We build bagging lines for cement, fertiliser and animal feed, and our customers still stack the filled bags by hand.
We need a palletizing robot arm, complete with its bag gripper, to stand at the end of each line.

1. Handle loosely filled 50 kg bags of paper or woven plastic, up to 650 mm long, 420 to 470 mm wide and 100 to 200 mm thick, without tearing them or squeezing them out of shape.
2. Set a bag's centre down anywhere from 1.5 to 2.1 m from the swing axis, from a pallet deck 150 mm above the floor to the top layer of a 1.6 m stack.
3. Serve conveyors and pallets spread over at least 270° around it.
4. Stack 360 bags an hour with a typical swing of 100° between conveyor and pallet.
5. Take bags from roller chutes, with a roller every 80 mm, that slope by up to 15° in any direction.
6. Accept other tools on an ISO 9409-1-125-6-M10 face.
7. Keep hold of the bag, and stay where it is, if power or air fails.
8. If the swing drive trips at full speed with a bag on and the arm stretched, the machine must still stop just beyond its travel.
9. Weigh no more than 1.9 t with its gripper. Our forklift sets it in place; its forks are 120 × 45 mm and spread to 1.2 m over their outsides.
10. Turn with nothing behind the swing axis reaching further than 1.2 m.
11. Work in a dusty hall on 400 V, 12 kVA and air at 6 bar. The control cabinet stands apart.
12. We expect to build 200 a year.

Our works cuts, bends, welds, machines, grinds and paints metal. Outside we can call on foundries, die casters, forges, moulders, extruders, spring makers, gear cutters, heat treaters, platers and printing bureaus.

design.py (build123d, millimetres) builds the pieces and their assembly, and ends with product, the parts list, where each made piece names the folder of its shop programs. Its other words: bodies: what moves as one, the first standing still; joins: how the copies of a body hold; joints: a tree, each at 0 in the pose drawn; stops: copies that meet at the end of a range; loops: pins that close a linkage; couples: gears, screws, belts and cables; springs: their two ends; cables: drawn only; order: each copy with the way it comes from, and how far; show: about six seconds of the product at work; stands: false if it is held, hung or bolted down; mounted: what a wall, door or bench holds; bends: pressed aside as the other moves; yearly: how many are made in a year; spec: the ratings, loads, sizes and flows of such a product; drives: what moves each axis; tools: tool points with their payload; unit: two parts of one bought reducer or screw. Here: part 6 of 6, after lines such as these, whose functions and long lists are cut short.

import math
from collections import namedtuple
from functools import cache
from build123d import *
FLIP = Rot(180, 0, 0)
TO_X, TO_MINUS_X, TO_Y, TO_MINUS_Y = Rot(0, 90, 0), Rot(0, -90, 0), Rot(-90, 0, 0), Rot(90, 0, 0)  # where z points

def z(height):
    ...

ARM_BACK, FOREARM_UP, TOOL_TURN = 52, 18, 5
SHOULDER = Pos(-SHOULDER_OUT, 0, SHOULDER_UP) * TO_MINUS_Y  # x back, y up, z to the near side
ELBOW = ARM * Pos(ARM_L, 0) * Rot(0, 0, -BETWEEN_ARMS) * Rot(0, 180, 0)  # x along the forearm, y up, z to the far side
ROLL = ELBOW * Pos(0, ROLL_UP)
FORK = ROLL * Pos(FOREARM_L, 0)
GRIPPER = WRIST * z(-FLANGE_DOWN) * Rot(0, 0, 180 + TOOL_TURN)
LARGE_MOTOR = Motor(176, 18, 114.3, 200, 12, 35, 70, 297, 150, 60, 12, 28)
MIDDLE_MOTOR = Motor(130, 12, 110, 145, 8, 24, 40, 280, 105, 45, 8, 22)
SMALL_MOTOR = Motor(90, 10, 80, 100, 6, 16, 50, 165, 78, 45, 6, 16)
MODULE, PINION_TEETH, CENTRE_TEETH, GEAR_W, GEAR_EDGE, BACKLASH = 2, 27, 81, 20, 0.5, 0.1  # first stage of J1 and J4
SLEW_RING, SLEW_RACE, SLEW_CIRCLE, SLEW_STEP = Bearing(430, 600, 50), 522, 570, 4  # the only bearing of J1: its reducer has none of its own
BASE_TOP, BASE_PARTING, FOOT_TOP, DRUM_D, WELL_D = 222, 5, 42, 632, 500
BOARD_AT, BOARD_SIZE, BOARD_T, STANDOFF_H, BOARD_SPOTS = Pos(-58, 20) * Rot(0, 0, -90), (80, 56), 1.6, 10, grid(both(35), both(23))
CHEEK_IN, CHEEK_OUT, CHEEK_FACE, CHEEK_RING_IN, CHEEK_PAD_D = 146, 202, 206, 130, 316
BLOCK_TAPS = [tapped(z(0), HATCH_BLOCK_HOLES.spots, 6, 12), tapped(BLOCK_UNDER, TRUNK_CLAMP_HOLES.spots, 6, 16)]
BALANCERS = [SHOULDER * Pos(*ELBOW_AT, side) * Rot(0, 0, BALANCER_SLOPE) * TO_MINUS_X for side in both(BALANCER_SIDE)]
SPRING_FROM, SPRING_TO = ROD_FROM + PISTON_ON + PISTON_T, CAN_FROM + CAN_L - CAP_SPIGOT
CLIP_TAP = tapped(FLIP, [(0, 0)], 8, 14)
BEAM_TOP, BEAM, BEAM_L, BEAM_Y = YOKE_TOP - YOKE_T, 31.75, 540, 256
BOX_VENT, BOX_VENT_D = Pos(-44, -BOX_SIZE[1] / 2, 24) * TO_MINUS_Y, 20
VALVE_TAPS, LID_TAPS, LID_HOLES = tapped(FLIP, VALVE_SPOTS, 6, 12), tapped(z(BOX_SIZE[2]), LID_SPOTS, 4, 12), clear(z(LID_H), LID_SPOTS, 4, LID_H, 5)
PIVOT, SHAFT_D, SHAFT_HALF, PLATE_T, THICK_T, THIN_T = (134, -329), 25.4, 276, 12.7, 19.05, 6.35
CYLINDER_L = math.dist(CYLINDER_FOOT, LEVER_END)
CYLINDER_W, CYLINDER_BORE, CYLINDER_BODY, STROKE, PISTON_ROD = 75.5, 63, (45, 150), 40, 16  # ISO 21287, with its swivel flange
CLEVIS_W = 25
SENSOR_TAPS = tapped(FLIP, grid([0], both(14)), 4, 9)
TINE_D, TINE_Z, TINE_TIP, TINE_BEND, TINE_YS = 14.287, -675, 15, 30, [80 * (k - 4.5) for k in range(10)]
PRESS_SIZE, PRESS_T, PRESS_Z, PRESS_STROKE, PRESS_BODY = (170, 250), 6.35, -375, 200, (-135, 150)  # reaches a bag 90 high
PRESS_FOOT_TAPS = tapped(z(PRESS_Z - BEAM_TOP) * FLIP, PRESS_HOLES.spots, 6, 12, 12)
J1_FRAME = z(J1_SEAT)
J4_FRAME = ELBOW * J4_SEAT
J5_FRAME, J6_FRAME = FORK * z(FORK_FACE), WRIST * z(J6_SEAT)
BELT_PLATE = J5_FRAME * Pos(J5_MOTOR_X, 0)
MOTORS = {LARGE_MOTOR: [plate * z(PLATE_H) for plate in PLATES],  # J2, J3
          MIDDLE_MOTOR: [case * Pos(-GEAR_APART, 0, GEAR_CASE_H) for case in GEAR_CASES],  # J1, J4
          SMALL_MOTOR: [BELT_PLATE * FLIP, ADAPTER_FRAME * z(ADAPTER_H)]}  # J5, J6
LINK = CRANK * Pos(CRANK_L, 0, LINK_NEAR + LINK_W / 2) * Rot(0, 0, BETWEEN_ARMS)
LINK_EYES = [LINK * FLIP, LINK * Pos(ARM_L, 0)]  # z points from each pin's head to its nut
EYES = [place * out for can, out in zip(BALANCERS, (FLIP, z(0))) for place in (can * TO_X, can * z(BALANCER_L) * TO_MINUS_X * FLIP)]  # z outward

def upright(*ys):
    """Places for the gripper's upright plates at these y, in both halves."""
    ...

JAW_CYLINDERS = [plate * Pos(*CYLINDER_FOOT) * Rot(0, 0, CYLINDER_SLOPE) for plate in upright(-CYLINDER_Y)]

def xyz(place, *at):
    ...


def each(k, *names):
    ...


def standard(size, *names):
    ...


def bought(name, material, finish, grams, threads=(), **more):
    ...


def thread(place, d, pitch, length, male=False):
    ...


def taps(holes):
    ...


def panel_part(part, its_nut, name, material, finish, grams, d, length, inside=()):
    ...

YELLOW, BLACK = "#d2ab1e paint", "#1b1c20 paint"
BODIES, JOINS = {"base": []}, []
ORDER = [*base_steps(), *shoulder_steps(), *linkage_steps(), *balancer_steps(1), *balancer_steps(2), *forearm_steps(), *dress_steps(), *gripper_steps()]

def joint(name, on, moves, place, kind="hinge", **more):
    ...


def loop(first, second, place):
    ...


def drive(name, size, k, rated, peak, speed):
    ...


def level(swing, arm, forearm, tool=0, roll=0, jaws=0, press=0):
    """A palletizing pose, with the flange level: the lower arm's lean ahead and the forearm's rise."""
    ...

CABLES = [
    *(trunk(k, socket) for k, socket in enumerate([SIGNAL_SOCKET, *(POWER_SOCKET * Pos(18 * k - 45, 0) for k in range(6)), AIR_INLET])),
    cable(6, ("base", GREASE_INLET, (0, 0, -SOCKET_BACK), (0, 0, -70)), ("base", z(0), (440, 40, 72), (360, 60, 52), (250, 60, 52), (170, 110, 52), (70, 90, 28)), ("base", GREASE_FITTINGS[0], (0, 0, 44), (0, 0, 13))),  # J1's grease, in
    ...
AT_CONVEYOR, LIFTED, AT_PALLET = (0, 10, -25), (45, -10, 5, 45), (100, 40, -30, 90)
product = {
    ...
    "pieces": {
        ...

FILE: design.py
        **panel_part("Box vent", "Box vent nut", "vent plug M20 with filter", "PA6", "black plastic", 8, BOX_VENT_D, 10),
        **panel_part("Conduit gland", "Gland nut", "conduit gland M40 for 28 mm conduit", "PA6", "black plastic", 30, 40, 12),
        "Jaw sensor": bought("light sensor with background suppression, 10 to 80 mm, 24 V", "zinc", BLACK, 60, taps(SENSOR_TAPS)),
        "Battery box": bought("panel battery case with lid, 6 V, four alkaline C cells", "ABS", "black plastic", 340),
        "Standoff": bought("hexagon standoff M3 x 10", "brass", "nickel", 2, thread(z(0), 3, 0.5, STANDOFF_H)),
        "Harness connector block": bought("modular connector block, 400 V 40 A, with signal and air modules", "PA6-GF30", "grey plastic", 700, [t for holes in BLOCK_TAPS for t in taps(holes)]),
        "Conduit junction": bought("junction block for 28 mm conduit, with M12 socket and 8 mm air coupling", "PA6-GF30", "black plastic", 200),
        "Conduit clip": bought("conduit holder for 28 mm conduit, M8 insert", "PA6", "black plastic", 55, taps(CLIP_TAP)),
        "Valve box": bought("enclosure 150 x 220 x 78, M4 inserts", "PC", "#aab4bf plastic", 380, taps(LID_TAPS)),
        "Box lid": bought("enclosure lid 154 x 224", "PC", "#aab4bf plastic", 190),
        "Valve terminal": bought("valve terminal, three bistable 5/2 solenoid valves 24 V, with regulator, check valve and sensor inputs", "aluminium", "aluminium", 900, taps(VALVE_TAPS)),
        "Jaw cylinder": bought("compact air cylinder 63 x 40, with clevises, throttle fittings and magnetic switch", "aluminium", "aluminium", 1150),
        "Jaw piston rod": bought("compact air cylinder 63 x 40, with clevises, throttle fittings and magnetic switch", "stainless steel", "stainless steel", 400),
        "Press cylinder": bought("air cylinder 32 x 200, hexagon rod, with flange and throttle fittings", "aluminium", "black paint", 850),
        "Press rod": bought("air cylinder 32 x 200, hexagon rod, with flange and throttle fittings", "stainless steel", "stainless steel", 620, taps(PRESS_FOOT_TAPS)),
        # Screws are of class 12.9, tightened to its torque in iron and steel; all but those of covers get thread locker.
        # On or in aluminium (the load-bearing castings are T6) they are tightened less: M12 to 75 N m (40 kN, 130 MPa under a washer), M10 to 43, M8 to 21, M6 to 9.
        **standard("ISO7089 M16", "Turret washer"), **standard("ISO4762 M6x70", "Tail clamp screw"), **standard("ISO4762 M4x30", "Lead clamp screw"), **standard("ISO4762 M8x50", "Bar screw"),
        **standard("ISO7089 M12", "Fork washer", "Motor plate washer"), **standard("ISO7089 M10", "Gear case washer"), **standard("ISO7380 M5x12", "Bottom cover screw", "Forearm cover screw"),
        **standard("ISO4762 M4x12", "Power socket screw"), **standard("ISO4762 M5x25", "Harness grommet screw"), **standard("ISO4032 M5", "Harness grommet nut"),
        **standard("ISO7380 M8x20", "Pinion screw"), **standard("ISO4762 M10x120", "Swing stop screw"), **standard("ISO4762 M3x30", "Link cap screw"),
        **standard("ISO4762 M3x6", "Board screw"), **standard("ISO4762 M3x8", "Standoff screw"), **standard("ISO4762 M4x10", "Battery screw"), **standard("ISO4762 M4x16", "Lid screw"),
        **standard("ISO4762 M6x12", "Earth screw", "Hatch screw", "Motor hatch screw", "Window screw", "Crotch cover screw", "Tray screw"),
        **standard("ISO4762 M4x20", "Sensor screw"), **standard("ISO7380 M6x16", "Side plate screw", "Press plate screw", "Pulley screw"), **standard("ISO4762 M8x12", "Tine screw", "Pad screw"),
        **standard("ISO4762 M6x16", "Valve screw", "Panel screw"), **standard("ISO4762 M6x20", "Small motor screw", "Press cylinder screw", "Junction screw", "Earth stud"),
        **standard("ISO4762 M6x25", "Sensor post screw", "Hanger screw"), **standard("ISO4762 M6x30", "Cable cover screw", "Stay lug screw", "Cylinder lug screw", "Slider clamp screw", "Trunk clamp screw"),
        **standard("ISO4762 M6x50", "Belt cover screw"), **standard("ISO4762 M8x20", "Balancer screw", "Tool flange screw"),
        **standard("ISO4762 M8x25", "Middle motor screw", "Belt plate screw", "Adapter screw", "Link pin screw"), **standard("ISO4762 M8x30", "Slider screw"),
        **standard("ISO4762 M8x40", "End bar screw"), **standard("ISO4762 M8x45", "Outrigger screw", "Clip screw", "J6 case screw"),
        **standard("ISO4762 M10x25", "Stem screw"), **standard("ISO4762 M10x30", "Anchor pin screw", "Tie rod screw", "Yoke screw"), **standard("ISO4762 M10x35", "Elbow pin screw", "Beam screw"),
        **standard("ISO4762 M10x40", "Roll shaft screw"), **standard("ISO4762 M10x45", "J5 case screw"),
        **standard("ISO4762 M10x60", "Slewing ring screw"), **standard("ISO4762 M10x80", "Gear case screw"),
        **standard("ISO4762 M12x25", "Keeper screw"), **standard("ISO4762 M12x35", "Large motor screw"), **standard("ISO4762 M12x40", "J1 case screw", "Stay screw"),
        **standard("ISO4762 M12x60", "Motor plate screw", "J5 carrier screw"), **standard("ISO4762 M12x45", "Knee screw", "Fork screw"), **standard("ISO4762 M12x80", "J4 carrier screw", "Pocket screw"),
        **standard("ISO4762 M16x60", "J1 carrier screw"), **standard("ISO4762 M16x70", "Turret screw"), **standard("ISO4762 M16x90", "Shoulder carrier screw", "Breast screw"),
        **standard("ROD M20x400", "Weight stud"), **standard("ISO4032 M20", "Weight nut"), **standard("ISO4032 M12", "Stay nut"), **standard("ISO4032 M10", "Clevis nut"),
        **standard("ISO4032 M8", "Buffer nut"), **standard("ISO4032 M6", "Earth nut"), **standard("ISO4032 M4", "Battery nut", "Power socket nut"), **standard("ISO2338 10x24", "Tool dowel"),
        "Stop lever pin": bought("coiled spring pin ISO 8750, 6 x 50", "spring steel", "blackened steel", 8),
        "Clevis screw": bought("shoulder screw 12 x 25, M10, ISO 7379, 12.9", "steel", "blackened steel", 46, thread(z(-CLEVIS_W), 10, 1.5, -16, True)),
    },
    "bodies": BODIES,
    "joins": JOINS,
    "joints": [  # The controller also keeps the arms 25 to 155 degrees apart, and the gripper off the robot; here each range stands alone
        joint("J1", "base", "turret", z(BASE_TOP + SLEW_RING.width / 2), range=[-147, 147]),
        joint("J2", "turret", "lower arm", SHOULDER * z(-CHEEK_IN), range=[0, ARM_BACK + 65], after={"J3": -25}),
        joint("J3", "turret", "crank", SHOULDER * z(CHEEK_IN) * FLIP, range=[-90 - FOREARM_UP, 30 - FOREARM_UP], after={"J2": ARM_BACK + 35}),
        joint("elbow", "lower arm", "elbow", ELBOW),
        joint("rear link", "crank", "rear link", LINK),
        joint("J4", "elbow", "forearm", ROLL * TO_X, range=[-240, 240]),
        joint("J5", "forearm", "wrist", FORK, range=[90 + FOREARM_UP - 120, 90 + FOREARM_UP + 120]),
        joint("J6", "wrist", "gripper", J6_FRAME, range=[-270, 270]),
        joint("J1 input", "turret", "J1 input", J1_FRAME), joint("J1 rotor", "turret", "J1 rotor", MOTORS[MIDDLE_MOTOR][0]),
        joint("J2 rotor", "turret", "J2 rotor", MOTORS[LARGE_MOTOR][0] * FLIP), joint("J3 rotor", "turret", "J3 rotor", MOTORS[LARGE_MOTOR][1] * FLIP),
        joint("J4 input", "elbow", "J4 input", J4_FRAME * FLIP), joint("J4 rotor", "elbow", "J4 rotor", MOTORS[MIDDLE_MOTOR][1] * FLIP),
        joint("J5 input", "forearm", "J5 input", J5_FRAME), joint("J5 rotor", "forearm", "J5 rotor", BELT_PLATE),
        joint("J6 rotor", "wrist", "J6 rotor", MOTORS[SMALL_MOTOR][1]),
        *(j for k, at in enumerate(BALANCERS, 1) for j in (joint(f"balancer {k}", "lower arm", f"balancer {k}", at * TO_X),
                                                           joint(f"balancer rod {k}", f"balancer {k}", f"balancer rod {k}", at * z(SPRING_TO), "slide", range=[-68, 122]))),
        *(j for k, (at, plate) in enumerate(zip(JAW_CYLINDERS, upright(0)), 1) for j in (
            joint(f"jaw {k}", "gripper", f"jaw {k}", plate * Pos(*PIVOT)), joint(f"cylinder {k}", "gripper", f"cylinder {k}", at),
            joint(f"open {k}", f"cylinder {k}", f"piston rod {k}", at * Pos(CYLINDER_BODY[1], 0) * TO_MINUS_X, "slide", range=[0, STROKE]))),
        joint("press", "gripper", "press plate", GRIPPER * z(BEAM_TOP + PRESS_BODY[0]) * FLIP, "slide", range=[0, PRESS_STROKE]),
    ],
    "loops": [loop("rear link", "elbow", LINK_EYES[1]), *(loop(f"balancer rod {k}", "turret", EYES[2 * k - 1]) for k in (1, 2)),
              *(loop(f"piston rod {k}", f"jaw {k}", at * Pos(CYLINDER_L, 0)) for k, at in enumerate(JAW_CYLINDERS, 1))],
    "stops": [*({"joint": f"open {k}", "at": end, "between": each(k, "Jaw piston rod", "Jaw cylinder")} for k in (1, 2) for end in (0, STROKE)),
              *({"joint": "press", "at": end, "between": ["Press rod-1", "Press cylinder-1"]} for end in (0, PRESS_STROKE))],
    "couples": [
        *({"follows": follower, "drive": follower[:2], "ratio": ratio, "between": each(k, f"{unit} reducer input", f"{unit} reducer carrier"), "unit": True}
          for follower, unit, k, ratio in (("J1 input", "J1", 1, 60), ("J2 rotor", "Shoulder", 1, 185), ("J3 rotor", "Shoulder", 2, 185),
                                           ("J4 input", "J4", 1, 50), ("J5 input", "J5", 1, 150), ("J6 rotor", "J6", 1, 81))),
        *({"follows": f"{axis} rotor", "drive": f"{axis} input", "ratio": -CENTRE_TEETH / PINION_TEETH, "between": each(k, "Pinion", "Centre gear")} for k, axis in enumerate(("J1", "J4"), 1)),
        {"follows": "J5 rotor", "drive": "J5 input", "between": each(1, "Motor pulley", "Reducer pulley"), "belt": "Timing belt-1"},
    ],
    "bends": [each(k, "Jaw buffer", "Stop lever") for k in (1, 2)],
    "springs": [{"copy": f"{name} spring-{k}", "from": [f"balancer rod {k}", xyz(at, 0, 0, SPRING_FROM)], "to": [f"balancer {k}", xyz(at, 0, 0, SPRING_TO)]}
                for k, at in enumerate(BALANCERS, 1) for name in ("Outer", "Inner")],
    # Rated: the lesser of the reducer's rating and stall torque x ratio x 0.8; cylinders: their pull at 5 bar, and at peak their push at 6 bar.
    "drives": [drive("J1", "Middle", 1, 2100, 4900, 90), drive("J2", "Large", 1, 3100, 7000, 90), drive("J3", "Large", 2, 3100, 7000, 90),
               drive("J4", "Middle", 2, 980, 2400, 120), drive("J5", "Small", 1, 780, 1900, 120), drive("J6", "Small", 2, 320, 900, 180),
               *({"joint": f"open {k}", "by": each(k, "Jaw cylinder", "Jaw piston rod"), "rated": 1450, "peak": 1870, "speed": 100} for k in (1, 2)),
               {"joint": "press", "by": ["Press cylinder-1", "Press rod-1"], "rated": 295, "peak": 480, "speed": 400}],
    "tools": [{"on": "Side plate-1", "at": xyz(GRIPPER, 0, 0, TINE_Z + 80), "payload_kg": 50}],  # the middle of a 50 kg bag, between the side plates; with the gripper's 67 kg it stays within the arm's rated 120 kg
    "cables": CABLES,
    "order": ORDER,
    "show": [{"move": level(*AT_CONVEYOR, jaws=STROKE), "seconds": 1.3},
             {"move": level(*AT_CONVEYOR, press=PRESS_STROKE), "seconds": 0.6},
             {"move": level(*LIFTED, roll=12, press=PRESS_STROKE), "seconds": 0.9},
             {"move": level(*AT_PALLET, press=PRESS_STROKE), "seconds": 1.2},
             {"move": level(*AT_PALLET, jaws=STROKE), "seconds": 0.6},
             {"move": level(0, -ARM_BACK, FOREARM_UP), "seconds": 1.9}],
    "stands": False,
    "mounted": ["Base-1"],
    "spec": {"grams": 1670000, "volts": 400, "watts": 12000},
}
